**Kick-off: autonomous four-seat electric cart**

Towns, resorts and campuses want short rides on quiet lanes where a bus doesn't pay. They ask us for a small open electric cart that drives itself, with a steering wheel and pedals so that a person can take over at any moment. We plan 40 a year.

**Use**
- Four adults facing forward, 300 kg in all, with bags; boarding from both sides, floor and step at most 300 mm above the road.
- 19 km/h; must restart and park on a 15% ramp, full.
- 30 km on a charge; full again in 10 hours from an ordinary socket.
- A stop button within reach of each bench. From full speed, laden, on dry level road, the cart stands within 5 m. Steering and brakes must outlive a loss of the traction supply.
- Rain, road salt, speed humps, parking outdoors.

**Limits**
- 3.5 m long, 1.6 m wide over mirrors, 2.5 m high; empty mass 700 kg.
- Turning radius 4.5 m at the outer front wheel.

**It must take**
- The customers' lidar: 103 mm across, 72 high, one 1/4-20 thread, two 4 mm pin holes 88.9 apart. Its lowest beams leave 15° below level and must clear the cart all round.
- Number plates 330 x 165, bolts 210 apart, with the lamps and mirrors for road registration.
- Some lanes have a buried guide wire; the sensor reads it from up to 200 mm.

**Money**
Works cost 30,000 euros without lidar and computer. Special tooling for the whole cart: 60,000 euros.

**Means**
We're an ordinary small-vehicle works with machining, sheet, tube, welding, painting and trim shops. Outside we can call on foundries, forges, moulders, extruders, gear cutters, spring and rubber makers, glaziers, printers and board assemblers.

---

**What a full cart asks for**

I size everything at the limit: 700 kg plus 300 kg of riders. On the 15% ramp, slope and rolling drag take 1,000 x 9.81 x (0.148 + 0.015) = 1.6 kN, or 407 N m at wheels of 254 mm radius. At 19 km/h those wheels turn at 198 rpm.

**Two rows over a low floor**

Four people in one row need about 2 m, over the width limit, so there are two benches, one behind the other. Batteries 235 mm high under the floor would lift it from 247 to 482 mm. A bay behind the seats for batteries (300 deep) and electronics (about 390) would stretch the cart to 3.8 m. So the batteries go under the front bench and most of the electronics under the rear one. The floor mat lies at 251 mm and the sill's tread at 256.

**A frame of sawn tube**

At 40 a year, pressed frame members would eat the tooling money. S355 hollow sections need only a saw, drill jigs and a welding fixture. Two 40 x 60 x 3 main rails run under the floor. Ahead of the front tie, two nose rails of the same section carry the suspension. With half the full cart on the front axle they see 4,905 N x 375 mm / (2 x 9,130 mm³) = 100 MPa standing, and 200 MPa over a hump at twice the load. Spine rails lead that bending on to the first cross tie. Solid bosses are welded into the tubes where body bolts clamp, so the thin walls don't crush.

**Motor, gears and axle in one**

Direct-drive hub motors would each need over 200 N m. A final drive fixed to the frame would need jointed shafts to both wheels. Cost decides for a rigid rear axle that carries its motor. Two helical stages, 17 to 58 and 17 to 60 teeth, give 12.04 to 1. The bought 48 V motor gives 14 N m, 40 at peak; after losses that is 160 and 455 N m at the wheels, against the 407 needed.

At peak the last pinion's teeth carry 6.2 kN over a 26 mm face, about 310 MPa in bending, so the gears are induction-hardened 42CrMo4. Each half shaft is 21 mm at its thinnest driven section and sees 125 MPa in torsion. The gear case is milled from aluminium blocks, because patterns don't pay at 40 a year. Its bearing seats and dowel holes are cut in one set-up, so the halves line up.

Trailing arms of 50 x 50 x 4 tube are welded to the axle. Knee braces close a triangle with each arm and take side load off its root. In front, double wishbones of welded tube turn on acetal bushes. Coil springs are 75 N/mm in front and 40 behind.

**Steering for a computer and a person**

A 4.5 m radius asks for about 30° at the outer wheel. I allow 35° outside and 45° inside, which gives 3.8 m. Turning both wheels of the standing cart takes an estimated 180 N m, or 2.4 kN at the rack with the arms at full lock. The power steering unit's 30 N m over 6.7 mm of rack a radian gives 4.5 kN. A driver overpowers those 30 N m with about 180 N on the rim, whose middle runs 166 mm from the column. The unit's 45 N m peak would take about 270 N, so it must yield when its torque sensor feels a hand.

**One set of brakes, two ways to press it**

A separate hydraulic unit for the computer would add valves and a second pressure source. Instead a gear motor pulls the driver's own pedal by a flat link. The link is slotted, so a foot can brake without dragging the motor. In a stop, 27 N m on a 60 mm lever pulls 450 N. The pedal makes that about 1.8 kN on a 19 mm master cylinder: 63 bar in front, and 27 behind the proportioning valve. With 22 mm wheel cylinders, 160 mm drums and a shoe factor of 2, that is about 1,090 N m in all, or 4.3 m/s² for the full cart.

A spring-applied brake on the motor's tail parks the cart: 40 x 12.04 = 480 N m, against 370 on the ramp.

**Power that outlives the key**

Two 51.2 V, 60 Ah batteries hold 6.1 kWh, or 205 Wh for each of the 30 km. One would leave 102, which hills and frequent stops could use up. The voltage stays under 60 V. A 12 V buffer battery keeps steering, brakes, computer and lamps alive for 60 s after the main supply goes.

Both stop buttons have two contacts, wired into two monitored channels. Either channel drops the main contactor and makes the brake motor press the pedal. The motor brake follows 2 s later, on a standing cart.

Cables pass the cross members through plastic-lined holes, in conduit under the floor. Slack loops and braided hoses follow the wheels and the axle. The guide-wire sensor hangs under the nose rails, 135 mm above the road.

**How high the lidar must stand**

The roof's rear corners hide the lowest beams unless the lidar looks from about 2.12 m. It looks from 2.22 m, and its top is at 2,258. A mast would see over more but needs stays, and the height limit leaves it little room. A closed pod on two rack rails also shelters the cameras, inertial unit and receiver. A round dowel and a diamond pin locate the lidar, so the spacing of its two holes may scatter. The pod's lid slides off over the lidar ring, so the calibration survives service.

**Panels without expensive tools**

One injection mould the size of the roof could spend the whole tooling sum, and hand-laid glass fibre costs hours on every cart. Twelve ASA panels are vacuum-formed instead, with drafted walls and generous radii, then trimmed; all but the two wheel arch liners are drilled as well. Flat trim is laser-cut. The few odd shapes, such as lamp housings and screen clamps, are sintered in PA12 without tools.

The ASA roof grows more than its steel rails: 876 mm from the middle, over 40 K, by about 2.9 mm. Its screws therefore clamp sleeves in holes that leave 4 mm each way, sealed by rubber pads.

**Bought, built and mended**

Wheels, tyres, dampers, drum brakes, differential, steering gear, lamps, glass and all electronics but the interface board are bought. The frame is welded and coated first. The rear axle is built on a bench and hung from below; steering, front corners, pedals and electrics follow. Then come the dash, the rear body, the benches and the canopy. The nose panels, windshield, roof and basket go on after the canopy, and last the pod and wheels. Each cushion slides off two keyhole pins once two bolts are out. The batteries take longer to reach: the front backrests and the grab rail stand on the pedestal's cover and come off first. A hatch under the rear bench opens the electronics bay.

**Check against the brief**

The model that follows still lacks a second brake motor, parking shoes and near-range sensors, which I name among the trade-offs. Without them the cart isn't safe enough to drive itself: that need is missed, and it holds up the release.

- Riders, 300 kg: seats and drive sized for it; the frame is to be load-tested. A basket at the tail takes the bags.
- 19 km/h: not shown. It takes 2,390 of the motor's 2,400 rpm on the tyre's free radius, and a loaded tyre rolls on a few per cent less. Either the motor's maker must allow more speed or the gearing must change; then the speed is to be tested.
- 15% ramp: met by calculation, 455 N m against 407 to restart, 480 against 370 to park.
- Stop in 5 m: 3.2 m of braking and about 1.3 m while the motor takes up the pedal make 4.5 m; to be tested.
- Stop buttons: one faces each bench, near the cart's middle; reach to be tested.
- Taking over by hand and foot: to be tested, once the steering unit's yielding is set.
- Rain, salt and humps: to be tested.
- 30 km: to be tested. Charging: met by calculation, 120 Ah / 15 A = 8 h, against 10.
- Steering and brakes without traction supply: provided for 60 s; to be tested.
- Size: met, 3.15 x 1.47 x 2.26 m over lamps, mirrors and lidar, within 3.5 x 1.6 x 2.5.
- Floor and step: met, 256 mm of the 300 allowed. Turning radius: met, 3.8 m of 4.5.
- Empty mass: 590 kg estimated; to be weighed.
- Lidar fit and view, plates: met, with a 1/4-20 screw, two 4 mm pins 88.9 mm apart and plate bolts 210 mm apart, the lowest beams, at 15°, clearing the roof by about 5°.
- Guide wire: met for wires down to 65 mm deep, with the sensor 135 mm above the road.
- Lamps and mirrors: the inside mirror is masked, so there is a door mirror on each side. The other rear lamps leave the number plate dark, so it has a lamp of its own on the basket's stay. That hangs 44 mm behind the plate's face, and its light meets the lower corners, 274 mm away along the plate, at 9°. Registration is to be tested.
- Cost: not costed. Both the 30,000 euros a cart and the 60,000 of tooling have to be worked out from suppliers' quotes and shop hours before release. Tube frame, formed panels, milled case and bought units serve it.

Trade-offs I accept, unless a change is named:
- The motor rides on the axle, so the rear is heavy under its springs.
- One brake motor serves every automatic stop. A second, with its own link, driver and fuse, must be able to make that stop alone; its place at the pedal is to be worked out, and the 12 V supply, from buffer battery to fuse box, has to be sized for both.
- The parking brake acts through an open differential, so one wheel on ice can let the cart go. Parking shoes in both rear drums, pulled by a spring-applied actuator once the cart stands, must each hold the ramp's 370 N m alone; the actuator's pull is to be worked out, and whether one tyre grips that well on a wet road is to be tested.
- At full lock the cart has to slow to about 9 km/h to stay at 0.25 g. The computer therefore limits speed by the steering angle, braking if need be, with a driver at the wheel too; before release this is to be tested laden, with the wheel thrown over at full speed.
- The lidar sees no road surface nearer than 8.3 m, and the cameras look only forward. Near-range sensors all round must hold or stop the cart when a child stands where neither looks; their reach is to be worked out.
- The steering motor's hexagon socket leaves about 10 mm of play at the wheel's rim.
- The riders' display masks the inside mirror, so the driver relies on the door mirrors.

design.py (build123d, millimetres) builds the pieces and their assembly, and ends with product, the parts list, where each made piece names the folder of its shop programs. Its other words: bodies: what moves as one, the first standing still; joins: how the copies of a body hold; joints: a tree, each at 0 in the pose drawn; stops: copies that meet at the end of a range; loops: pins that close a linkage; couples: gears, screws, belts and cables; followers: pushed along until they touch; rolls: how it runs on the floor; springs: their two ends; cables: drawn only; order: each copy with the way it comes from, and how far; show: about six seconds of the product at work; along: threaded on before the wire is fixed; bends: pressed aside as the other moves; carries: the load of its use; yearly: how many are made in a year; spec: the ratings, loads, sizes and flows of such a product; drives: what moves each axis; tools: tool points with their payload; unit: two parts of one bought reducer or screw; tolerances: datums, sizes and fits that matter, by piece. Part 1 of 7:

FILE: design.py
"""Autonomous four-seat electric cart with a roof sensor pod. +X is its left, +Y points rearward; the origin lies on the ground under the front axle."""

from functools import cache
from math import acos, atan2, cos, degrees, hypot, pi, radians, sin, tan

from build123d import *


LEFT, RIGHT, BACK, FORE, UP, DOWN = (1, 0, 0), (-1, 0, 0), (0, 1, 0), (0, -1, 0), (0, 0, 1), (0, 0, -1)
SIDES = (1, -1)
SIDE_VIEW, FRONT_VIEW = Plane.YZ, Plane.XZ
CUT, COMMON = Mode.SUBTRACT, Mode.INTERSECT


def at(point, z=UP, x=None):
    """A place: its origin, the way its Z points and the way its X points."""
    z = Vector(z).normalized()
    x = Vector(x or (BACK if abs(z.X) > 0.9 else LEFT))
    return Plane(origin=point, z_dir=z, x_dir=x - z * x.dot(z)).location


def ring(radius, count, start=0):
    return [Rot(0, 0, start + 360 * k / count) * Pos(radius, 0, 0) for k in range(count)]


def corners(x, y):
    return [Pos(a * x, b * y, 0) for a in SIDES for b in SIDES]


def both(half):
    """A whole outline from the corners of its +X half."""
    return [*half, *[(-p[0], *p[1:]) for p in reversed(half) if p[0]]]


FLIP = Rot(180, 0, 0)

# Holes
PILOT, CLEAR_5, CLEAR_6, CLEAR_8, CLEAR_10, CLEAR_12 = 3.8, 5.5, 6.6, 9, 10.5, 12.5
CABLE_HOLE, SEAT_HEAD, SUNK_HEAD, STANDOFF_D, TEE_NUT_D, TEE_SEAT_D, TEE_SEAT = 36, 13.4, 11.2, 4.2, 8, 20, 2
REACH_6, REACH_8, REACH_10 = 12, 15, 24  # a screw's head passes through one wall of a tube and bears on the other

# Wheels: 145/70 R12 on 12 x 4.00B rims, four M12 x 1.5 studs on PCD 100 with 60 degree cone seats
WHEELBASE, TRACK, TYRE_R, TYRE_W = 2140, 1030, 254, 145
BEAD_R, RIM_R, RIM_W, WHEEL_OFFSET, STUD_R, HUB_PILOT = 152, 170, 102, 30, 50, 60
WHEEL_X = TRACK / 2 + WHEEL_OFFSET
STUDS, STUD_PITCH, STUD_END, STUD_HOLE, WHEEL_SEAT, SEAT_CONE = ring(STUD_R, 4, 45), 1.5, 26, 14, 8, 7

# Formed panels
WALL, DRAW_TILT = 3, 1.5  # a panel with a plumb or level wall is drawn and trimmed this far askew
COWL_PROFILE = [(320, 380), (290, 692), (-228, 688, 110), (-304, 620, 90), (-357, 480, 100), (-364, 380)]
COWL_FLANK = [(0, 380), (623, 380), (612, 570, 300), (586, 720), (0, 720)]
COWL_BOW_Y, COWL_FLANK_AXIS, COWL_EDGE_R, COWL_BOTTOM, COWL_END = 2650, (-210, -60), 40, 432, 140
COWL_OPENING, COWL_OPENING_Z, COWL_ARCH_X = both([(528, -174), (528, -193, 7), (584, -193, 7), (584, 200)]), 610, 480
FENDER_EDGE = [(-120, 720), (-120, 690), (64, 655, 100), (131, 590), (160, 590), (160, 720)]
FRONT_ARCH = [(-322, 400), (-225, 530, 200), (-90, 582, 250), (160, 580), (160, 400)]
MASK, MASK_DEPTH, COWL_BLEND = both([(225, 560, 30), (325, 494, 30), (505, 536, 30), (532, 740)]), 5, 7
LAMP_POCKET, LAMP_Y = [(258, 720), (282, 553, 20), (335, 513, 25), (489, 552, 15), (506, 720)], -240
HEADLAMP, HEADLAMP_D, INDICATOR, INDICATOR_D = (364, 578), 92, (453, 588), 60
BUMPER_Y, BUMPER_BACK, BUMPER_TOP, BUMPER_BOTTOM = -455, -296, 408, 194
BUMPER_PLAN = both([(230, BUMPER_Y, 600), (566, -410, 85), (582, -180)])
BUMPER_STEPS = [(160, 46), (278, 0), (372, 0), (424, 46)]
PANEL_IN, PANEL_TRIM, PANEL_OUT, PANEL_DRAFT, PANEL_TOP = 470, 487, 603, 6, 686
REAR_ARCH = [(1832, 440, 200), (1985, 574, 240), (2258, 570, 300)]
PANEL_OUTLINE = [(1462, 250, 24), (1812, 250, 24), *REAR_ARCH, (2500, 272, 30), (2590, 272, 24), (2586, 378, 40), (2425, 535, 400), (2324, 614, 24), (2316, PANEL_TOP, 22),
                 (1960, PANEL_TOP, 26), (1915, 589, 20), (1545, 589, 30)]
ARCH_LINE, ARCH_FLARE, FLARE_BAND, FLARE_RAMP = [(1800, 136), *REAR_ARCH, (2500, 272, 30), (2525, 136)], 8, 40, 28  # a flared band runs round the wheel arch
MUD_FLAP_Z, GLUE_LINE = 182, 0.2
ROOF_LINE = [(130, 1520), (365, 1728, 700), (820, 1850, 1900), (2600, 1850)]
ROOF_EDGE = [(2700, 1400), (2700, 1775), (2350, 1775, 60), (2300, 1752, 60), (1000, 1752, 2500), (560, 1700, 500), (345, 1603, 60), (60, 1603), (60, 1400)]
ROOF_PLAN, ROOF_CROWN_R, ROOF_EDGE_R, ROOF_WALL = both([(610, 0, 110), (610, 2490, 130)]), 12000, 70, 5
SWAGE_LINE = [(130, 1534), (365, 1717, 700), (760, 1820, 1900), (1200, 1864)]  # the floor of a channel up the middle of the brow, which runs out at both ends
SWAGE_HALVES, SWAGE_BANK = {0: 330, 0.25: 210, 0.5: 138, 0.75: 130, 1: 130}, (60, 24)  # its half widths along that line, and its banks' run and rise
ROOF_GUTTER = both([(0, 205, 8000), (604, 237, 90), (604, 2484, 120)])
DASH_PROFILE = [(-118, 600), (153, 600), (140, 832), (-2, 832)]
DASH_HALF, DASH_TOP = 520, 832
TAIL_Y, TAIL_TOP, TAIL_HALF, STEP_Z, REAR_END, REAR_BUMPER_BOTTOM = 2440, 628, 466, 385, 2615, 225
REAR_BUMPER_DEPTH = 190  # its top reaches under the tail panel, and its flanks end clear of the tyres' swing
LAMP_POD = [(255, 462, 25), (425, 462, 30), (470, 545, 20), (545, 555, 20), (552, 628, 20), (330, 628, 60), (235, 585, 25)]
TAIL_LAMP, TAIL_LAMP_D, REAR_INDICATOR, LAMP_POD_DEPTH = (365, 540), 106, (492, 589), 28
PLATE_W, PLATE_H, PLATE_BOLTS, PLATE_Z, REAR_PLATE_Z, PLATE_BOLT_RISE, HOLDER_T = 330, 165, 210, 299, 290, 52, 15  # Japanese medium plate
SILL_Y0, SILL_Y1 = 416, 1796

# Canopy
PILLAR_X, PILLAR_W, PILLAR_D, RAKE = 560, 40, 70, 26.5
FOOT_T, THIN_WALL, RAIL_WALL = 8, 1.5, 2
PILLAR_Y, PILLAR_Z, PILLAR_TOP = -148, 645, 1598
PILLAR_LENGTH = (PILLAR_TOP - PILLAR_Z) / cos(radians(RAKE))
SCREEN = Pos(0, PILLAR_Y, PILLAR_Z) * Rot(-RAKE, 0, 0)  # Z runs up the front pillars, -Y out of the glass
GLASS_T, GLASS_HALF, GLASS_LOW, GLASS_SPLIT, GLASS_HIGH = 4, 552, 38, 574, 1030
CHANNEL_W, CHANNEL_T, CHANNEL_BACK, CHANNEL_SQUEEZE, BAR_WEB, GASKET_T, GASKET_BACK = 22, 10, 6, 1, 4, 7, 2
CLIP_X, CLIP_UPS, CLIP_H, CLAMP_H, GLASS_REST = 569, (290, 830, 992, 1017), 12, 22, (30, 40)
GLASS = SCREEN * Pos(0, -PILLAR_D / 2 - CHANNEL_T / 2, 0)
REAR_PILLAR_X, REAR_PILLAR_Y, REAR_PILLAR_TOP = PILLAR_X, 2252, 1750
ROOF_RAIL_X, ROOF_RAIL_Z, ROOF_TUBE, HEADER_AT, ROOF_RAIL_RISE = 465, 1765, 25, (305, 1550), 31
BOW_YS = (1000, 1650)
CURTAIN_D, ROD_D, ROD_OFFSET, REAR_CURTAIN_Z = 104, 12, (36, 46), 1665
CURTAIN_LINE = [(325, 1524), (640, 1638, 700), (1100, 1672, 2500), (2240, 1682)]
STRAP_YS = (560, 840, 1080, 1440, 1830, 2095)
TRACK_ZS, PILLAR_PLUG_Z, ANTENNA_Y = (700, 1620), 712, 765

# Roof rack and pod
RACK_Y0, RACK_Y1, RACK_Z, RACK_BAR = 910, 2200, 1845, 40
RACK_BOLT_YS, RACK_SECTION, POD_SECTION = (1060, 1560, 2100), (RACK_BAR, RACK_BAR, 3), (40, 20, 3)
POD_Y, POD_Z, POD_HALF, POD_R, POD_RIM, POD_SKIRT = 1465, 1905, 432, 310, 98, 84  # the lid's skirt laps over the tray's rim
POD_STEPS, POD_BLEND = [(POD_RIM + 15, 0.5), (34, 20), (0, 58)], 26
POD = Pos(0, POD_Y, POD_Z)
POD_PLAN = both([(POD_HALF, -POD_HALF, POD_R), (POD_HALF, POD_HALF, POD_R)])
POD_WINDOW = both([(66, 24, 20), (84, 72, 14)])
POD_BAR_Y, POD_SIDE_X, POD_BOLT_X = 275, 440, 190
TURRET_Z, RING_Z, RING_R, RING_H, RING_SKIRT = 150, 240, 84, 32, 15
RING_GROOVE, O_RING_CORD = (164, 5, 9), 3  # its diameter, and from where to where above the ring's underside
LIDAR_D, LIDAR_H, LIDAR_DOWELS, LIDAR_PAD, LIDAR_LEAD = 103, 72, 88.9, 9, 72
LIDAR_ENTRY, LIDAR_LEAD_D, LEAD_SEAL_D, LEAD_SEAL_LENGTH = Pos(0, LIDAR_LEAD, RING_H), 6, 10.8, 10  # a rubber bush seals the lidar's lead in the ring, squeezed by 17%
LIDAR_PINS, LIDAR_PIN_D, LIDAR_PIN_LENGTH, LIDAR_PIN_SEAT, DIAMOND_D, DIAMOND_W = ring(LIDAR_DOWELS / 2, 2), 4, 12, 7, 3.95, 3  # a round dowel locates the lidar and a diamond pin clocks it

# Benches
SEAT_Y, SEAT_Z, SEAT_DEPTH, SEAT_TUBES = (735, 1600), (568, 589), 425, 400  # front cross tube's middle, and the top of what covers it
SEATS = [Pos(0, y, z) for y, z in zip(SEAT_Y, SEAT_Z)]
SEAT_NOSE, STRAP_T, STRAP_X, BOARD_T, CUSHION_T, BACK_T, VINYL = -55, 6, 130, 12, 104, 62, 1.5
SEAT_SLIDE, PIN_SHOULDER, PIN_HEAD, PIN_ROOM = 16, 12, 18, 38  # keyholes in the straps slide under two shoulder screws
FRONT_SEAT_PLAN = both([(510, SEAT_NOSE, 60), (510, SEAT_NOSE + SEAT_DEPTH, 50)])
REAR_SEAT_PLAN = both([(550, SEAT_NOSE, 60), (550, 240, 60), (410, SEAT_NOSE + SEAT_DEPTH, 60)])
FRONT_BACK_PLAN, REAR_BACK_PLAN = both([(222, -115, 50), (212, 115, 60)]), both([(545, -115, 50), (536, 115, 60)])
BACK_POST_X, BACK_LEAN, BACK_POST, BACK_MIDDLE = (255, 200), 10, 440, 358
HIP_D, HIP_X, HIP_Y, HIP_BEND = 28, (548, 590), (952, 1785), 56
FRONT_HIP_LINE, REAR_HIP_LINE = [(-48, 14), (-72, 308), (335, 308), (36, 14)], [(-44, 14), (-165, 305), (205, 305), (44, 14)]
GRAB_D, GRAB_FOOT_X = 25, 410
GRAB_LINE = [(GRAB_FOOT_X, 0, 0), (GRAB_FOOT_X, 0, 75), (510, 150, 490)]

# Basket
BASKET_Z, BASKET_RIM, BASKET_BRACE, BASKET_STRAP_T = 756, 944, 1058, 4
BASKET_Y = REAR_PILLAR_Y + PILLAR_D / 2 + BASKET_STRAP_T
BASKET_BACK, BASKET_CORNER, BASKET_TUBE_D, BASKET_ROD_D, BASKET_WIRE_D = 2600, 200, 20, 8, 6
BASKET_WIRES = [(s * REAR_PILLAR_X, y) for s in SIDES for y in (2345, 2400)] + [(x, BASKET_BACK) for x in range(-360, 361, 90)] + [
    (s * (REAR_PILLAR_X - BASKET_CORNER * (1 - cos(radians(a)))), BASKET_BACK - BASKET_CORNER * (1 - sin(radians(a)))) for s in SIDES for a in (22.5, 45, 67.5)]
STAY_X, STAY_Y, STAY_BAR_Z, STAY_TUBE = 170, 2552, 451, 25


def along(x, y, z):
    return at((x, y, z), BACK, RIGHT)


def across(x, y, z):
    return at((x, y, z), LEFT, BACK)


def spot(place, x=0, y=0, z=0):
    """A point of a place, in the cart's frame."""
    return (place * Pos(x, y, z)).position


def way(place, x=0, y=0, z=1):
    return spot(place, x, y, z) - place.position


def under(places, grip):
    """Where the nuts of these bolts sit."""
    return [place * Pos(0, 0, -grip) * FLIP for place in places]


# Frame: welded hollow sections (width, height, wall)
RAIL, TIE, POST, BEAM, LIGHT = (40, 60, 3), (40, 60, 2), (40, 40, 2), (80, 40, 2), (30, 30, 2)
RAIL_X, SIDE_RAIL_X, NOSE_RAIL_X, SEAT_POST_X, RAIL_Z = 270, 540, PLATE_BOLTS / 2, 330, 215
RAIL_TOP, FLOOR_T = RAIL_Z + RAIL[1] / 2, 2
FLOOR_Z = RAIL_TOP + FLOOR_T
NOSE_Y, FRONT_TIE_Y, RAIL_START, RAIL_END = -294, 395, 415, 1880
TIE_YS = (SEAT_Y[0], SEAT_Y[0] + SEAT_TUBES, 1540, RAIL_END - 20)
BOSS_D, BOSS_HOLE, BOSS_THREAD = 16, 17.5, 25  # solid bosses take the body's bolts and stand up through plastic panels
CABLE_XS, LINER_WALL = (-190, 0, 190), 1.5
FLOOR_HOLE, FLOOR_HOLES = 50, [(0, 935), (0, 1655), (CABLE_XS[0], 1600)]
SHELF_TOP, BULKHEAD_T, BULKHEAD_HALF, TOE_Y, TOE_ANGLE = 640, 2, 565, 381, 60
TOE = Pos(0, TOE_Y, RAIL_TOP + BULKHEAD_T / 2) * Rot(-TOE_ANGLE, 0, 0) * Pos(0, 0, BULKHEAD_T / 2)  # the toe board's face; -Y runs up it
DASH_BEAM_Y, DASH_BEAM_LOW, NOSE_POST_Y, NOSE_LEAN, BUMPER_BEAM_Z = -140, SHELF_TOP - BULKHEAD_T - BEAM[1], -270, 20, 340
DECK_T, DECK_HALF, HEEL_Y = 3, 468, (1492, 1570)
BAY_T, BAY_HALF, BAY_KNEE, BAY_BACK_HALF = 1, 420, 1700, 305
UPPER_TOP = SEAT_Z[1] - DECK_T - POST[1]
UPPER_LOW, UPPER_END, PILLAR_BEAM_LOW = UPPER_TOP - RAIL[1], TAIL_Y - WALL - POST[0], PANEL_TOP - WALL - BEAM[1]
SEAT_TUBE_HALF, WIDE_HALF, BACK_TUBE_HALF, TAIL_TIE_HALF, BUMPER_BEAM_HALF = 455, 585, 300, 442, 160
FRONT_TIE = across(-SIDE_RAIL_X - 20, FRONT_TIE_Y, RAIL_Z)
TIES = [across(20 - RAIL_X, y, RAIL_Z) for y in TIE_YS]
SIDE_RAILS = [along(s * SIDE_RAIL_X, RAIL_START, RAIL_Z) for s in SIDES]
NOSE_RAILS = [along(s * NOSE_RAIL_X, NOSE_Y, RAIL_Z) for s in SIDES]
SEAT_POSTS = [Pos(s * SEAT_POST_X, y, RAIL_TOP) * Rot(0, 0, turn) for y, turn in zip(TIE_YS, (0, 180)) for s in SIDES]
REAR_POSTS = [Pos(s * RAIL_X, y, RAIL_TOP) * Rot(0, 0, turn) for s, turn in zip(SIDES, (0, 180)) for y in (SEAT_Y[1], TIE_YS[3])]
PEDAL_PANEL, PEDAL_PANEL_T, RIB_XS = (14, 290, -443, -325), 8, (120, 280)
BULKHEAD_BOLTS = [Pos(x, FRONT_TIE_Y + 5, RAIL_TOP + BULKHEAD_T) for x in (-440, -RIB_XS[0], *RIB_XS, 440)] + [Pos(x + 25, DASH_BEAM_Y + 15, SHELF_TOP) for x in RIB_XS]
TOE_RAILS = [TOE * at((s * (BULKHEAD_HALF - 15), -25, 15), FORE) for s in SIDES]
DASH_BEAM = across(-BULKHEAD_HALF, DASH_BEAM_Y, DASH_BEAM_LOW + 20)
BUMPER_BEAM = across(-BUMPER_BEAM_HALF, BUMPER_Y + WALL + 20, BUMPER_BEAM_Z)
FRONT_SEAT_TUBES = [SEATS[0] * across(-SEAT_TUBE_HALF, y, -WALL - 20) for y in (0, SEAT_TUBES)]
REAR_NOSE_TUBE, REAR_BACK_TUBE = SEATS[1] * across(-WIDE_HALF, 0, -DECK_T - 20), SEATS[1] * across(-BACK_TUBE_HALF, SEAT_TUBES, -DECK_T - 20)
PILLAR_BEAM = across(-WIDE_HALF, REAR_PILLAR_Y, PILLAR_BEAM_LOW + 20)
TAIL_TIE = across(-TAIL_TIE_HALF, UPPER_END + 20, UPPER_TOP - 20)
STEP_ARMS = [along(s * RAIL_X, UPPER_END - 40, STEP_Z - WALL - 20) for s in SIDES]

# Front suspension
HANDS = [Location(), Rot(0, 0, 180)]
WHEELS = [at((s * WHEEL_X, y, TYRE_R), (s, 0, 0), UP) for y in (0, WHEELBASE) for s in SIDES]
KINGPIN_X, BALL_RISE, INCLINATION, CASTER = 433, 88, 9, 5  # a scrub radius of 42 and a trail of 23
BALL_IN, BALL_BACK = (round(BALL_RISE * tan(radians(angle))) for angle in (INCLINATION, CASTER))
BALL_SPOTS = [(KINGPIN_X - level * BALL_IN, level * BALL_BACK, TYRE_R + level * BALL_RISE) for level in (-1, 1)]  # lower, upper
BALL_D, BALL_SEAT, BALL_STUD, TAPER, TAPER_START = 25, 34, 58, (16, 14.5), 26  # the stud's taper is 1:10
EYE_T, EYE_HALF, KNUCKLE_T, EAR_HALF, KNUCKLE_FACE = 20, 26, 15, 21, -77
PIVOT_XS, ARM_ZS = (182, 204), [z for _, _, z in BALL_SPOTS]
PIVOT_SPAN, PIVOT_D, PIVOT_BORE, SLEEVE_D, BUSH_FLANGE, END_PLAY, PLATE_T = 150, 28, 22, 16, 3, 0.4, 6
SLEEVE_WALL, LEG_WALL, LEG_START, FIT_GAP = 2.5, 2.5, 6, 0.5  # a sleeve goes between its coated plates with this gap, which its bolt draws shut
PIVOT_HALF = (PIVOT_SPAN - FIT_GAP - END_PLAY) / 2 - BUSH_FLANGE
BLOCK_X, BLOCK_BAR, BLOCK_LENGTH, LEG_D, LEG_YS = 380, 30, 100, 25, (54, 36)
LUG_T, LUG_RISE, EYE_W = 5, 28, 25
LUG_GAP = (EYE_W + END_PLAY) / 2
STRUT_LENGTH, STRUT_LEAN, REAR_STRUT_LEAN, BRIDGE_BAR = 395, 21, 9, (50, 15)
FRONT_STROKE, REAR_STROKE, DAMPER_TOP, BUMP_LENGTH = (24, 38), (38, 42), 280, 47  # strokes: droop, bump
EYE_BUSH, SWING_BUSH = (10, 15, 26, 20, EYE_W), (12, 20, 40, 52, 60)  # bonded bushes: bolt, sleeve, seat, the rubber's length, the sleeve's length
SPRING_TOP, FRONT_SPRING, REAR_SPRING = 355, (74, 11, 8, 201, 175), (66, 9, 9, 213, 165)  # outside, wire, coils, free and fitted length: 75 and 40 N/mm
ROD_SHOULDER, ROD_THREAD = SPRING_TOP - 8, 20  # the top mount screws onto the damper's rod, M10 x 1.25, while a compressor holds the spring
FRONT_PIVOTS = [at((s * x, 0, z), FORE) for s in SIDES for x, z in zip(PIVOT_XS, ARM_ZS)]
BALLS = [at((s * x, y, z), stud) for s in SIDES for (x, y, z), stud in zip(BALL_SPOTS, (UP, DOWN))]
LEG_RUNS = [Vector(BLOCK_X - BLOCK_BAR / 2 - x, LEG_YS[1] - LEG_YS[0], 0) for x in PIVOT_XS]
LEG_SPLAYS = [degrees(atan2(-run.Y, run.X)) for run in LEG_RUNS]
LEGS = [[hand * Pos(x, 0, z) * over * at((0, LEG_YS[0], 0), run, UP) for hand in HANDS for over in (Location(), FLIP)] for x, z, run in zip(PIVOT_XS, ARM_ZS, LEG_RUNS)]
TOWER = both([(208, 142, 20), (208, 250, 60), (232, 330, 60), (274, 632, 20), (194, 632, 12), (200, 470, 60), (165, 360, 60), (135, 274, 30)])
BRAKE_SCREWS, UNION = [Pos(0, 0, -59) * place for place in ring(44, 4, 45)], 46

# Rear axle and its gears
SWING_X, SWING_Y, SWING_Z, AXLE_D, AXLE_TUBE = 375, 1600, 165, 50, (75, 447)
SWING_SECTION, AXLE_WALL, SWING_EYE_WALL, SWING_NOTCH, AXLE_FLANGE_T, AXLE_DOWEL_D, AXLE_DOWEL_DEPTH = (50, 50, 4), 6, 4, 11, 10, 8, 13
SWING_EYE_D, SWING_GAP = SWING_BUSH[2] + 2 * SWING_EYE_WALL, (SWING_BUSH[4] + FIT_GAP) / 2
SWING_RUN = Vector(0, WHEELBASE - SWING_Y, TYRE_R - SWING_Z)
SWING_PIVOTS = [at((s * SWING_X, SWING_Y, SWING_Z), (s, 0, 0)) for s in SIDES]
KNEE_SPLAY, KNEE_REACH = 32, 260  # a brace meets its trailing arm this far ahead of the axle
KNEE_START, KNEE_LENGTH = (run / cos(radians(KNEE_SPLAY)) for run in (SWING_NOTCH, KNEE_REACH - SWING_NOTCH))
KNEE_X, KNEE_MITRES = SWING_X - SWING_SECTION[0] / 2 - KNEE_REACH * tan(radians(KNEE_SPLAY)), (KNEE_SPLAY, KNEE_SPLAY - 90)
KNEES = [at((s * KNEE_X, WHEELBASE, TYRE_R), Vector(s * tan(radians(KNEE_SPLAY)), 0, 0) - SWING_RUN.normalized(), SWING_RUN.cross(Vector(s, 0, 0))) * Pos(0, 0, KNEE_START) for s in SIDES]
KNEE_SEAT = Pos(0, 0, -KNEE_START) * Rot(90 + KNEE_SPLAY, 0, 0)
STRUTS = [at((s * BLOCK_X, 0, ARM_ZS[0] + BLOCK_BAR / 2 + LUG_RISE), (-s * sin(radians(STRUT_LEAN)), 0, cos(radians(STRUT_LEAN))), FORE) for s in SIDES] + [
    at((s * SWING_X, REAR_PILLAR_Y + 10, PILLAR_BEAM_LOW - LUG_RISE), (0, sin(radians(REAR_STRUT_LEAN)), cos(radians(REAR_STRUT_LEAN))), (-s, 0, 0)) * Pos(0, 0, -STRUT_LENGTH) for s in SIDES]
LOW_EYES = [at(spot(strut), way(strut, 1, 0, 0), UP) for strut in STRUTS]
TOP_EYES = [at(spot(strut, z=STRUT_LENGTH), way(strut, 1, 0, 0), DOWN) for strut in STRUTS]
SADDLE = (70, BEAM[0] - 3 * BEAM[2])  # it covers the pillar beam's flat from wall to wall
AXLE_LUG_RUN = spot(STRUTS[2]) - Vector(SWING_X, WHEELBASE, TYRE_R)
HELIX, FIRST_STAGE, FINAL_STAGE, FIRST_Z, FINAL_Z, MOTOR_RISE = 15, (2, 17, 58), (2.5, 17, 60), 36, -23, 35  # stages: module, pinion, wheel
LAY_X = FINAL_STAGE[0] * sum(FINAL_STAGE[1:]) / 2 / cos(radians(HELIX))
INPUT_X = LAY_X + FIRST_STAGE[0] * sum(FIRST_STAGE[1:]) / 2 / cos(radians(HELIX))
SEAT_42, SEAT_47, SEAT_52 = (d - 0.02 for d in (42, 47, 52))  # N7
CASE_SEATS, END_FLOAT, SEAT_LEAD = (62.02, 47.02, 47.02), 0.3, 1  # H7: the outer rings slide in
AXLE_SOCKET, SEAL_D, MOTOR_PILOT, DOWEL_D = 50, 35, 56, 6
DOWEL_SLIP, DOWEL_ZONE = 6.03, 0.04  # the dowels are pressed into the right half and slide in the left; their holes are reamed in the bearing seats' set-up, within this zone
JOURNAL, AXLE_JOURNAL = 20.012, 25.012  # m5
MOTOR_SPLINE, AXLE_SPLINE = (25.4 / 32, 19), (1, 23)  # module and teeth of 30 degree flat root splines: ANSI B92.1 32/64 and ISO 4156
AXLES = [at((0, WHEELBASE, TYRE_R), (s, 0, 0), (0, -cos(radians(MOTOR_RISE)), sin(radians(MOTOR_RISE)))) for s in SIDES]
GEARBOX = AXLES[0]
LAYSHAFT, MOTOR = GEARBOX * Pos(LAY_X, 0, 0), GEARBOX * Pos(INPUT_X, 0, 0)
HALF_SHAFTS = [wheel * Pos(0, 0, -WHEEL_X) for wheel in WHEELS[2:]]
CASE_H, CASE_ROOM, CASE_FLANGE, CASE_BODY_R, CASE_RIM, GEAR_ROOMS, SEAT_DEPTH_CASE = 72, 50, 14, (93, 56), 17, (85, 66, 30), 14 + END_FLOAT / 2
CASE_SCREWS = [Pos(x, 0, 0) * Rot(0, 0, a) * Pos(r, 0, 0) for x, r, turns in ((0, 101.5, (78, 130, 180, -130, -78)), (INPUT_X / 2, 83, (78, -78)), (INPUT_X, 64.5, (55, -55))) for a in turns]
CASE_DOWELS = [Rot(0, 0, s * 155) * Pos(101.5, 0, 0) for s in SIDES]
JACK_SCREWS = [Rot(0, 0, 167) * Pos(101.5, 0, 0), Pos(INPUT_X + 64.5, 0, 0)]  # threads for parting the halves
MOTOR_SCREWS = [Rot(0, 0, a) * Pos(42, 0, 0) for a in (0, 100, -100)]
AXLE_SCREWS, AXLE_DOWELS = ring(45, 8, 22.5), ring(50, 2, 90)
CROWN_SCREWS = ring(50, 6, 30)
BREATHER, LEVEL_PLUG, DRAIN_PLUG = (Rot(0, 0, a - MOTOR_RISE) * Pos(r, 0, CASE_H) for a, r in ((90, 72), (167, 76), (270, GEAR_ROOMS[0] - 7)))  # filled to the level plug, the lay gear dips 16 into the oil
OIL_PLUGS = [LEVEL_PLUG, DRAIN_PLUG]
MOTOR_D, MOTOR_END, PARK_END = 176, 322, 362
PARK_SCREWS, ENCODER_SCREWS = ring(56, 3), ring(30, 2, 90)

# Steering
HAND_WHEEL_AT, HAND_WHEEL_D, COLUMN_RAKE, COLUMN_LENGTH, COLUMN_D, COLUMN_TUBE = (200, 530, 1030), 360, 50, 640, 48, (58, 560)
COLUMN = Pos(HAND_WHEEL_AT) * Rot(COLUMN_RAKE - 90, 0, 0) * Pos(0, 0, -COLUMN_LENGTH)
TIE_BALL_HALF, TIE_WASHER = 14, (24, 13, 0, 2.5)  # the washer keeps the rod end's shank off the steering arm at full lock and full bump
STEER_ARM_DROP = TIE_BALL_HALF + TIE_WASHER[3]
STEER_RACK, RACK_HALF, RACK_TRAVEL, LOCK, STEER_ARM = Pos(0, -48, 280), 190, 67, 575, (11, -106)  # 45 and 35 degrees at the wheels: a turning radius of 3.8 m
PINION_AT = Vector(70, -33, 271.5)  # behind and under the rack: a left turn drives the rack, and with it the forward arms, to the left
PINION, PINION_LENGTH = at(PINION_AT, spot(COLUMN) - PINION_AT), (spot(COLUMN) - PINION_AT).length
CROSS = at(spot(COLUMN), way(PINION), way(COLUMN).cross(way(PINION)).normalized())
YOKES = [at(spot(COLUMN), way(COLUMN), way(CROSS, 1, 0, 0)), CROSS * Rot(0, 0, 90) * FLIP]
YOKE_PINS = [yoke * at((16, 0, 39), LEFT) for yoke in YOKES]
TIE_BALLS = [Pos(s * (KINGPIN_X + STEER_ARM[0]), STEER_ARM[1], spot(STEER_RACK).Z) for s in SIDES]
TIE_RUNS = [spot(ball) - spot(STEER_RACK, s * RACK_HALF) for s, ball in zip(SIDES, TIE_BALLS)]
TIE_RODS = [at(spot(STEER_RACK, s * RACK_HALF), run) for s, run in zip(SIDES, TIE_RUNS)]
GEAR_BOLTS = [Pos(s * NOSE_RAIL_X, -10, RAIL_TOP - RAIL[2]) * FLIP for s in SIDES]
ASSIST_SCREWS = [Pos(s * 62, 0, 80) for s in SIDES]
PINION_HEX, HEX_PLAY = 10, 0.16  # the pinion's end slides into the steering motor's shaft; the play comes to 10 at the hand wheel's rim
COLUMN_PLATE = TOE * Pos(spot(TOE.inverse() * COLUMN, z=(FOOT_T / 2 - spot(TOE.inverse() * COLUMN).Z) / way(TOE.inverse() * COLUMN).Z)) * Pos(0, 0, -FOOT_T / 2)
COLUMN_BOLTS = [COLUMN_PLATE * place * Pos(0, 0, FOOT_T) for place in corners(45, 16)]

# Pedals
PEDAL_X, PEDAL_UP, PEDAL_T, PEDAL_SWING, PUSH_ARM, LEVER_ARM, LEVER_SWING = 70, 400, 8, 20, 49, 60, 70
PEDAL_HUB, PIN_HOLE, PUSH_EYE, PULL_EYE = 46, 8.1, (47, 20), (190, 62)  # the push eye swings 2 to each side of the cylinder's axis
PEDAL_GAP = (PEDAL_HUB + END_PLAY + FIT_GAP) / 2 + BUSH_FLANGE
PEDAL = TOE * at((PEDAL_X, -PEDAL_UP, LUG_RISE), LEFT, BACK)
PEDAL_PAD = PEDAL * Rot(0, 0, PEDAL_SWING) * at((290, 25, 0), BACK, UP)
MASTER = TOE * Pos(PEDAL_X, PUSH_ARM - PEDAL_UP, -PEDAL_PANEL_T)
MASTER_SCREWS = [Pos(s * 28, 0, PEDAL_PANEL_T) for s in SIDES]
PISTON_SEAT, PUSH_BALL, FREE_PLAY, CLEVIS_SLOT, CLEVIS_END = -27, 9, 1, 16, 32  # the rod is screwed in its clevis until its ball stands this free of the piston
PUSH_RUN = spot(PEDAL, *PUSH_EYE) - spot(MASTER, z=PISTON_SEAT + FREE_PLAY)
PUSH_ROD, CLEVIS_PIN = at(spot(PEDAL, *PUSH_EYE), PUSH_RUN), PEDAL * Pos(PUSH_EYE)
REAR_PORT, VALVE_LENGTH = at((0, 24, -27), BACK), 48
BRAKE_MOTOR = at(spot(TOE, NOSE_RAIL_X - 20, -150, -105), LEFT, UP)
BRAKE_LEVER = TOE * at((PEDAL_X, -150, -105), LEFT, FORE) * Rot(0, 0, -LEVER_SWING / 2)
BRAKE_SOCKET = at((42, 0, 95), LEFT)  # on top of the motor, inboard of the tyre's sweep
LINK_W, LINK_T, LINK_PLAY, LOST_MOTION = 24, 5, 0.5, 74  # a foot alone moves the link 69 past the lever's pin
LINK_PINS = [at(spot(arm, *eye, -PEDAL_T / 2), RIGHT) for arm, eye in ((BRAKE_LEVER, (LEVER_ARM, 0)), (PEDAL, PULL_EYE))]
LINK_RUN = spot(LINK_PINS[1]) - spot(LINK_PINS[0])
PULL_LINK = at(spot(LINK_PINS[0], z=LINK_PLAY / 2), RIGHT, LINK_RUN)
LINK_WAY, LINK_SLOT = TOE * Pos(PEDAL_X - (PEDAL_T + LINK_T + LINK_PLAY) / 2, -202.5, 0), (14, 40, 4)
BRAKE_MOTOR_SCREWS = [Pos(0, 0, -LUG_T) * place * FLIP for place in ring(24, 4, 45)]
ACCELERATOR = TOE * Pos(-70, -370, 0)
ACCELERATOR_SCREWS = [Pos(s * 32, 0, 3) for s in SIDES]

# Electric units: (width, depth, height) over their mounting flange, and where they stand
TRAY_Z, TRAY_T, TRAY_YS, TRAY_GAP, TRAY_HOLE = 402, 2, (1585, 1877), 3, 8  # it lies on four tabs, this far clear of each post; its wide holes take up the frame's scatter
TRAY_HALF, TRAY_TAB, TAB_T, TRAY_WASHER = RAIL_X - POST[0] / 2 - TRAY_GAP, (-12, 16, -25, 12), 2, (15, 5.3, 0, 2)
FLOOR_GROMMETS, TRAY_GROMMETS, PEDAL_GROMMET = [Pos(x, y, FLOOR_Z) for x, y in FLOOR_HOLES], [Pos(28, y, TRAY_Z) for y in (1625, 1740)], ACCELERATOR * Pos(-62, 0, 0)
BATTERY, BATTERIES = (380, 300, 235), [Pos(s * 235, 935, FLOOR_Z) for s in SIDES]
BATTERY_BOLTS = [battery * place * Pos(0, 0, 4) for battery in BATTERIES for place in corners(120, 160)]
CONTROLLER, CONTACTOR, FUSE = ((200, 150, 70), Pos(140, 1762, FLOOR_Z)), ((100, 50, 70), Pos(170, 1625, FLOOR_Z)), ((110, 36, 40), Pos(-95, 1605, FLOOR_Z))
CONVERTER, CHARGER = ((130, 130, 55), Pos(-55, 1770, FLOOR_Z)), ((180, 190, 80), Pos(-230, 1735, FLOOR_Z))
MAIN_FUSE, KEY_RELAY = ((130, 36, 40), Pos(0, 765, FLOOR_Z)), ((120, 44, 40), Pos(219, 1700, TRAY_Z) * Rot(0, 0, 90))
COMPUTER, ETHERNET, BUFFER = ((230, 210, 75), Pos(-115, 1742, TRAY_Z)), ((110, 70, 28), Pos(70, 1810, TRAY_Z)), ((100, 90, 105), Pos(188, 1810, TRAY_Z))
BRAKE_RELAY = ((80, 36, 36), Pos(315, 1755, FLOOR_Z) * Rot(0, 0, -90))
GUIDE_SENSOR = ((PLATE_BOLTS + 16, 60, 50), Pos(0, -130, RAIL_Z - RAIL[1] / 2) * FLIP)
FUSE_BOX, POST_H, SOCKET_Z, SOCKET_DEPTH = ((230, 60, 40), Pos(-60, 100, SHELF_TOP)), 12, 14, 6
LOOM_SLOT, SLOT_GROMMET, EARTH_STUD, CLEAT = (200, 36, 12), FUSE_BOX[1] * Pos(0, -76, 0), Pos(-232, 1574, FLOOR_Z), Pos(312, 1667, FLOOR_Z)
CLEAT_SCREWS = [CLEAT * Pos(0, s * 24, 3) for s in SIDES]
PHASE_GROMMETS = [at((-110 - 40 * k, RAIL_END + BAY_T, 350 + 13 * k), BACK) for k in range(3)]
LOOM_GROMMET, LAMP_GROMMET, MOTOR_GROMMET = at((40, RAIL_END + BAY_T, 525), BACK), at((110, RAIL_END + BAY_T, 535), BACK), across(BAY_HALF + BAY_T / 2, spot(CLEAT).Y, FLOOR_Z + SOCKET_Z)
HORN = at((35, -PIVOT_SPAN / 2 - PLATE_T, 226), FORE)
POD_PLATE_T, RIVET_NUT_D = 6, 7
POD_PLATE_Z = WALL + POD_PLATE_T
LIDAR_BOX, INERTIAL, RECEIVER = ((120, 80, 35), Pos(-170, 40, POD_PLATE_Z)), ((70, 45, 25), Pos(0, 150, POD_PLATE_Z)), ((110, 80, 50), Pos(170, 40, POD_PLATE_Z))
PCB, PCB_T, PCB_AT, PCB_HOLES = (130, 100), 1.6, Pos(125, 1675, TRAY_Z + 8), corners(60, 45)
BOARD_PLUGS = {"contactor": (-44, -41), "controller": (-27, -41), "charger": (-11, -41), "loom": (7, -41), "brake": (25, -41), "column": (43, -41),
               "computer": (-44, 41), "lamps": (-18, 41), "stop": (12, 41), "supply": (40, 41)}


def feet(size):
    """The screws in a unit's mounting flange."""
    return [Pos(a * (size[0] / 2 - 8), b * (size[1] / 2 - 12), 3) for a in SIDES for b in (SIDES if size[1] > 100 else (0,))]


FLOOR_UNIT_SCREWS = [place * foot for size, place in (CONTROLLER, CONTACTOR, FUSE, CONVERTER, CHARGER, BRAKE_RELAY, MAIN_FUSE) for foot in feet(size)]
TRAY_UNIT_SCREWS = [place * foot for size, place in (COMPUTER, ETHERNET, BUFFER, KEY_RELAY) for foot in feet(size)]
POD_UNIT_SCREWS = [place * foot for size, place in (LIDAR_BOX, INERTIAL, RECEIVER) for foot in feet(size)]
SENSOR_SCREWS, FUSE_BOX_SCREWS = ([place * foot for foot in feet(size)] for size, place in (GUIDE_SENSOR, FUSE_BOX))
TRAY_SCREWS = [Pos(s * (RAIL_X - POST[0] / 2 - TRAY_TAB[1]), y, TRAY_Z + TRAY_WASHER[3]) for s in SIDES for y in (SEAT_Y[1] + 28, RAIL_END - 15)]

# Lamps, switches and the body's fastenings
LAMP_RIM, SWITCH_HOLE, ROOF_HOLE, LID_HOLE, PEDESTAL_BAND, PAD_T, LEAD_HOLE = 10, 22.5, 24, 190, 130, 4, 10
PAD_D, PAD_FREE, ROOF_WASHER_T = 35, 4.8, 1.5  # the pads seal the roof's holes, squeezed by 17%
ROOF_SLEEVE, ROOF_FLOAT = (12, 8.4, 0, 2 * PAD_T + ROOF_WALL), 4  # the screws clamp sleeves, round which the roof can move this far each way as it warms and cools
CHEEK_T, PANE_T, SKIRT_T, SKIRT_X = 3, 1.5, 1.5, 440
PANE_X = BULKHEAD_HALF + CHEEK_T
CHEEK = [(-80, 592), (-80, 668), (-18, 790, 10), (90, 790, 40), (215, 660, 40), (395, 345, 30), (395, 190, 10), (325, 190, 10), (285, 320, 200), (205, 480, 200), (118, 570, 80), (0, 580)]
GUSSET = [(165, 596), (260, 632, 150), (352, 722), (352, 370), (300, 370), (240, 490, 300)]
QUARTER_FOOT, QUARTER_HEAD, ZIP_TOP = 70, 960, 1130
HEADLAMPS = [at((s * HEADLAMP[0], LAMP_Y, HEADLAMP[1]), FORE) for s in SIDES]
INDICATORS = [at((s * INDICATOR[0], LAMP_Y, INDICATOR[1]), FORE) for s in SIDES]
SIDE_MARKERS = [at((s * (PANE_X + PANE_T), 150, 672), (s, 0, 0)) for s in SIDES]
MARKER_LEADS = [at((s * (DASH_HALF - 20), 90, 672), (s, 0, 0)) for s in SIDES]
TAIL_LAMPS = [at((s * TAIL_LAMP[0], TAIL_Y + LAMP_POD_DEPTH, TAIL_LAMP[1]), BACK) for s in SIDES]
REAR_INDICATORS = [at((s * REAR_INDICATOR[0], TAIL_Y + LAMP_POD_DEPTH, REAR_INDICATOR[1]), BACK) for s in SIDES]
TAIL_LEADS = [at((s * TAIL_LAMP[0], TAIL_Y, 565), BACK) for s in SIDES]
REVERSING_LAMP = at((205, REAR_END, 320), BACK)
PLATE_LAMP_D, PLATE_LAMP = 31, at((0, REAR_END + 45, STAY_BAR_Z - STAY_TUBE / 2 - WALL), DOWN)  # 44 behind the plate's face: its light meets the lower corners at 9 degrees
PLATE_LAMP_SCREWS = [at((s * 12, STAY_Y, spot(PLATE_LAMP).Z), DOWN) for s in SIDES]
PLATE_LEAD = at((0, TAIL_Y, spot(PLATE_LAMP, z=-40).Z), BACK)
MIRRORS = [at((s * (PANE_X + PANE_T), 30, 750), (s, 0, 0), UP) for s in SIDES]
CONSOLE, CONSOLE_REACH, STALK = COLUMN * Pos(0, 0, 514) * Rot(0, 0, 180), 235, COLUMN * Pos(0, 0, 524)
GRAB_RAIL, STOP_DROP = SEATS[0] * Pos(0, SEAT_TUBES, FOOT_T), 50
GRAB_TOP = Pos(0, *GRAB_LINE[-1][1:])
GRAB_OUTLET = GRAB_TOP * Pos(60, 0, -GRAB_D / 2) * FLIP
STOP_BUTTONS = [CONSOLE * Pos(CONSOLE_REACH, 0, PLATE_T), GRAB_RAIL * GRAB_TOP * at((0, PLATE_T / 2, -STOP_DROP), BACK, UP)]  # one faces each bench, 700 from both its riders' shoulders
ISOLATOR = at((0, TIE_YS[0] - 20 - SKIRT_T, 391), FORE)
RESERVOIR, HOSE_GROMMET = (Pos(80, 75, z) for z in (DASH_TOP, SHELF_TOP))
DASH_FACE = at((0, *DASH_PROFILE[1]), (0, DASH_PROFILE[2][1] - DASH_PROFILE[1][1], DASH_PROFILE[1][0] - DASH_PROFILE[2][0]), RIGHT)  # Y runs up it
FUSE_LID, FUSE_OPENING, DASH_GROMMET = DASH_FACE * Pos(60, 125, 0), (210, 100, 12), DASH_FACE * Pos(-HAND_WHEEL_AT[0], 120, 0)
FUSE_LID_SCREWS = [FUSE_LID * Pos(s * (FUSE_OPENING[0] / 2 + 10), 0, WALL) for s in SIDES]
PILLAR_PLUGS = [at((s * (PILLAR_X + PILLAR_W / 2), REAR_PILLAR_Y, PILLAR_PLUG_Z), (s, 0, 0)) for s in SIDES]
DASH_SWITCHES, TOUCH_SCREEN = [Pos(x, 75, DASH_TOP) for x in (330, 390)], Pos(-130, 85, DASH_TOP)
FRONT_PLATE, REAR_PLATE = at((0, BUMPER_Y - HOLDER_T, PLATE_Z), FORE), at((0, REAR_END, REAR_PLATE_Z), BACK, RIGHT)
PLATE_SCREWS = [Pos(s * PLATE_BOLTS / 2, PLATE_BOLT_RISE, 1) for s in SIDES]
FRONT_PLATE_SCREWS, REAR_PLATE_SCREWS = ([plate * screw for screw in PLATE_SCREWS] for plate in (FRONT_PLATE, REAR_PLATE))
BUMPER_SCREWS = [at((s * 140, BUMPER_Y, BUMPER_BEAM_Z - 8), FORE) for s in SIDES]
COWL_BRACKET_X = 303
COWL_BRACKETS, COWL_TAPS = [at((s * COWL_BRACKET_X, LAMP_Y + WALL, DASH_BEAM_LOW - 25), FORE) for s in SIDES], [Pos(0, y, 0) for y in (-17, 0, 17)]
COWL_SCREWS = [bracket * tap * Pos(0, 0, WALL) for bracket in COWL_BRACKETS for tap in COWL_TAPS]
PANEL_SCREWS = [Pos(s * x, SEAT_Y[1], SEAT_Z[1] - DECK_T + WALL) for s in SIDES for x in (500, 560)]
DASH_SCREWS = [Pos(s * (DASH_HALF - 2), y, SHELF_TOP + WALL) for s in SIDES for y in (-50, 110)]
DECK_SCREWS = [at((s * 200, REAR_PILLAR_Y - 40 - DECK_T, PILLAR_BEAM_LOW + 20), FORE) for s in SIDES]
HEEL_SCREWS = [Pos(x, HEEL_Y[0] - 20, FLOOR_Z + DECK_T) for x in (-420, -140, 140, 420)]
SKIRT_SCREWS = [at((s * SEAT_POST_X, y, z), out) for s in SIDES for y, out in ((TIE_YS[0] - 20 - SKIRT_T, FORE), (TIE_YS[1] + 20 + SKIRT_T, BACK)) for z in (290, 410)]
SILL_SCREWS = [Pos(s * SIDE_RAIL_X, y, RAIL_TOP + 3) for s in SIDES for y in range(SILL_Y0 + 90, SILL_Y1, 400)]
CHEEK_SCREWS = [TOE * at((s * (PANE_X + PANE_T), -up, 15), (s, 0, 0)) for s in SIDES for up in (160, 280, 390)]
TAIL_SCREWS = [at((s * 120, TAIL_Y, UPPER_TOP - 20), BACK) for s in SIDES]
LAMP_POD_SCREWS = [at((s * x, TAIL_Y + LAMP_POD_DEPTH, UPPER_TOP - 20), BACK) for s in SIDES for x in (285, 430)]
SEAT_BOLTS, SEAT_PINS = ([Pos(s * STRAP_X, y, z) for s in SIDES] for y, z in ((SEAT_TUBES, STRAP_T), (0, 0)))
FOOT_BOLTS = [Pos(s * 30, 0, FOOT_T) for s in SIDES]
BACK_FEET = [[Pos(s * x, SEAT_TUBES, 0) for s in SIDES] for x in BACK_POST_X]
GRAB_FEET = [Pos(s * GRAB_FOOT_X, SEAT_TUBES, 0) for s in SIDES]
STAY_FEET = [Pos(s * RAIL_X, STAY_Y, STEP_Z) * Rot(0, 0, 90) for s in SIDES]
BACK_BOLTS, REAR_BACK_BOLTS, GRAB_BOLTS, STAY_BOLTS = ([foot * bolt for foot in row for bolt in FOOT_BOLTS] for row in (*BACK_FEET, GRAB_FEET, STAY_FEET))
BACK_POSTS = [seat * foot * Pos(0, 0, FOOT_T) * Rot(-BACK_LEAN, 0, 0) for seat, row in zip(SEATS, BACK_FEET) for foot in row]
BACK_SCREWS = [post * at((0, LIGHT[2] - 15, BACK_MIDDLE + s * 60), BACK) for post in BACK_POSTS for s in SIDES]
BACKS = [post * at((x, -15, BACK_MIDDLE), FORE) for post, x in zip(BACK_POSTS, (0, 0, -BACK_POST_X[1]))]
BOARDS = [seat * Pos(0, 0, STRAP_T) for seat in SEATS]
HIPS = [Pos(s * x, y, z + STRAP_T) for x, y, z in zip(HIP_X, HIP_Y, SEAT_Z) for s in SIDES]
HIP_FEET = [hip * hand for hip, hand in zip(HIPS, HANDS * 2)]
HIP_SCREWS = [Pos(x, s * 40, -STRAP_T) * FLIP for x in (-70, -170) for s in SIDES]
SEAT_STRAPS = [seat * Pos(s * STRAP_X, 0, 0) for seat in SEATS for s in SIDES]
STRAP_SCREWS = [Pos(0, y, 0) * FLIP for y in (50, 300)]
BOARD_SCREWS = [[foot * screw for foot in HIP_FEET[k:k + 2] for screw in HIP_SCREWS] + [strap * screw for strap in SEAT_STRAPS[k:k + 2] for screw in STRAP_SCREWS] for k in (0, 2)]
PILLAR_FEET = [Pos(s * PILLAR_X, y, z) * hand for y, z in ((PILLAR_Y, SHELF_TOP), (REAR_PILLAR_Y, PANEL_TOP)) for s, hand in zip(SIDES, HANDS)]
PILLAR_BOLTS = [foot * Pos(-62, s * 20, FOOT_T) for foot in PILLAR_FEET for s in SIDES]
FRONT_PILLAR_BOLTS, REAR_PILLAR_BOLTS = PILLAR_BOLTS[:4], PILLAR_BOLTS[4:]
PILLAR_START = (SHELF_TOP + FOOT_T - PILLAR_Z) / cos(radians(RAKE))
FRONT_PILLARS = [SCREEN * Pos(s * PILLAR_X, 0, PILLAR_START) for s in SIDES]
REAR_PILLARS = [Pos(s * PILLAR_X, REAR_PILLAR_Y, PANEL_TOP + FOOT_T) for s in SIDES]
CLAMPS, CLIPS = ([SCREEN * at((s * CLIP_X, -PILLAR_D / 2, z), FORE, (s, 0, 0)) for s in SIDES for z in ups] for ups in ([GLASS_SPLIT], CLIP_UPS))
HEADER = Pos(0, *HEADER_AT) * Rot(ROOF_RAIL_RISE, 0, 0)  # Y runs along the roof rails
INSIDE_MIRROR = HEADER * Pos(-110, 0, -20) * FLIP
INSIDE_MIRROR_SCREWS = [INSIDE_MIRROR * Pos(s * 20, 0, 3) for s in SIDES]
BROW_THREAD, BROW_AT, BROW_HEIGHT = 18, 110, 94.3  # along and above the roof rails
BROW_SCREWS = [HEADER * Pos(s * ROOF_RAIL_X, BROW_AT, BROW_HEIGHT + PAD_T) for s in SIDES]
RACK_BOLTS = [Pos(s * ROOF_RAIL_X, y, RACK_Z + RACK_BAR) for s in SIDES for y in RACK_BOLT_YS]
RACK_SCREWS = [bolt * Pos(0, 0, RACK_SECTION[2] - RACK_BAR) for bolt in RACK_BOLTS]
ROOF_GROMMET, POD_OUTLET = Pos(0, 1130, ROOF_LINE[-1][1]), Pos(0, -200, WALL)

RACK_RAILS = [along(s * ROOF_RAIL_X, RACK_Y0, RACK_Z + RACK_BAR / 2) for s in SIDES]
POD_BARS = [POD * across(-ROOF_RAIL_X - 20, s * POD_BAR_Y, -10) for s in SIDES]
POD_SIDES = [POD * along(s * POD_SIDE_X, -330, 15) for s in SIDES]
POD_BAR_SCREWS, POD_SIDE_SCREWS = [POD * Pos(0, 0, POD_SECTION[2] - POD_SECTION[1]) * place for place in corners(ROOF_RAIL_X, POD_BAR_Y)], [POD * Pos(0, 0, LIGHT[2]) * place for place in corners(POD_SIDE_X, POD_BAR_Y)]
POD_END_SCREWS = [POD * at((s * (POD_SIDE_X + LIGHT[0] / 2), POD_BAR_Y - 25, LIGHT[1] / 2), (s, 0, 0)) for s in SIDES]
POD_BOLTS, MASTS = [Pos(0, 0, POD_PLATE_Z) * place for place in corners(POD_BOLT_X, POD_BAR_Y)], ring(66, 4, 45)
LID_POSTS, POD_DRAINS = ring(200, 4, 45), [Pos(0, 0, WALL) * place for place in ring(355, 4)]
LIDAR = POD * Pos(0, 0, RING_Z + RING_H + LIDAR_PAD)
MAST_D, MAST_THREAD, CAMERA_Y = 14, 15, -320
CAMERAS = [at((s * 40, CAMERA_Y, 48), FORE) for s in SIDES]
CAMERA_SCREWS = [camera * Pos(s * 9, 0, -3) * FLIP for camera in CAMERAS for s in SIDES]
BRACKET_SCREWS = [Pos(s * 45, CAMERA_Y + 30, POD_PLATE_Z + 3) for s in SIDES]
DISPLAY_BOW, DISPLAY_SIZE, HANGER_T = (480, 1655), (540, 290, 36), 5
DISPLAY = at((-210, DISPLAY_BOW[0] - ROOF_TUBE / 2, 1465), BACK, RIGHT)
DISPLAY_SCREWS = [Pos(0, 0, -HANGER_T) * place * FLIP for place in corners(50, 50)]  # VESA 100
BASKET_STRAPS = [at((s * PILLAR_X, BASKET_Y - BASKET_STRAP_T, 0), BACK, RIGHT) for s in SIDES]
BASKET_SCREWS = [strap * Pos(0, z, BASKET_STRAP_T) for strap in BASKET_STRAPS for z in (800, 1010)]
BASKET_FLOOR = BASKET_Z - 10 - FLOOR_T
STAY_TOP, STAY_BAR = across(-230, STAY_Y, BASKET_FLOOR - STAY_TUBE / 2), across(-335, STAY_Y, STAY_BAR_Z)
STAY_SCREWS = [Pos(s * 210, STAY_Y, BASKET_FLOOR + FLOOR_T) for s in SIDES]
FRAME_BOLTS = [(bolt, grip) for row, grip in (
    (FRONT_PILLAR_BOLTS, FOOT_T + BULKHEAD_T), (REAR_PILLAR_BOLTS + STAY_BOLTS, FOOT_T), ([SEATS[0] * b for b in BACK_BOLTS + GRAB_BOLTS], FOOT_T), ([SEATS[1] * b for b in REAR_BACK_BOLTS], FOOT_T + DECK_T),
    ([SEATS[0] * b for b in SEAT_BOLTS], STRAP_T), ([SEATS[1] * b for b in SEAT_BOLTS], STRAP_T + DECK_T), (BULKHEAD_BOLTS, BULKHEAD_T)) for bolt in row]


# ---------------------------------------------------------------- Features

def track(points, closed=False):
    """Straights through the corners (u, v), joined by an arc where a corner gives a radius as its third number."""
    return bent([Vector(p[0], p[1], 0) for p in points], [p[2] if len(p) > 2 else 0 for p in points], closed)


def bent(spots, radii, closed=False):
    """A path in space through the spots, rounded at each by its radius."""
    turns = []
    for k, (p, r) in enumerate(zip(spots, radii)):
        if r and (closed or 0 < k < len(spots) - 1):
            a, b = (spots[k - 1] - p).normalized(), (spots[(k + 1) % len(spots)] - p).normalized()
            half = acos(a.dot(b)) / 2
            turns.append((p + a * (r / tan(half)), p + (a + b).normalized() * (r / sin(half) - r), p + b * (r / tan(half))))
        else:
            turns.append((p,))
    path = []
    for k, turn in enumerate(turns):
        if len(turn) == 3:
            path.append(Edge.make_three_point_arc(*turn))
        if closed or k < len(turns) - 1:
            path.append(Edge.make_line(turn[-1], turns[(k + 1) % len(turns)][0]))
    return Wire(path)


def outline(points, plane=Plane.XY):
    return plane * Face(track(points, True))


def inset(points, by):
    """The outline moved inward; its radii shrink or grow with it."""
    spots = [Vector(p[0], p[1], 0) for p in points]
    way = 1 if sum(spots[k - 1].cross(p).Z for k, p in enumerate(spots)) > 0 else -1
    moved = []
    for k, p in enumerate(spots):
        a, b = (p - spots[k - 1]).normalized(), (spots[(k + 1) % len(spots)] - p).normalized()
        q = p + Vector(-a.Y - b.Y, a.X + b.X, 0) * (way * by / (1 + a.dot(b)))
        r = points[k][2] if len(points[k]) > 2 else 0
        moved.append((q.X, q.Y, r and r - by * (1 if a.cross(b).Z * way > 0 else -1)))
    return moved
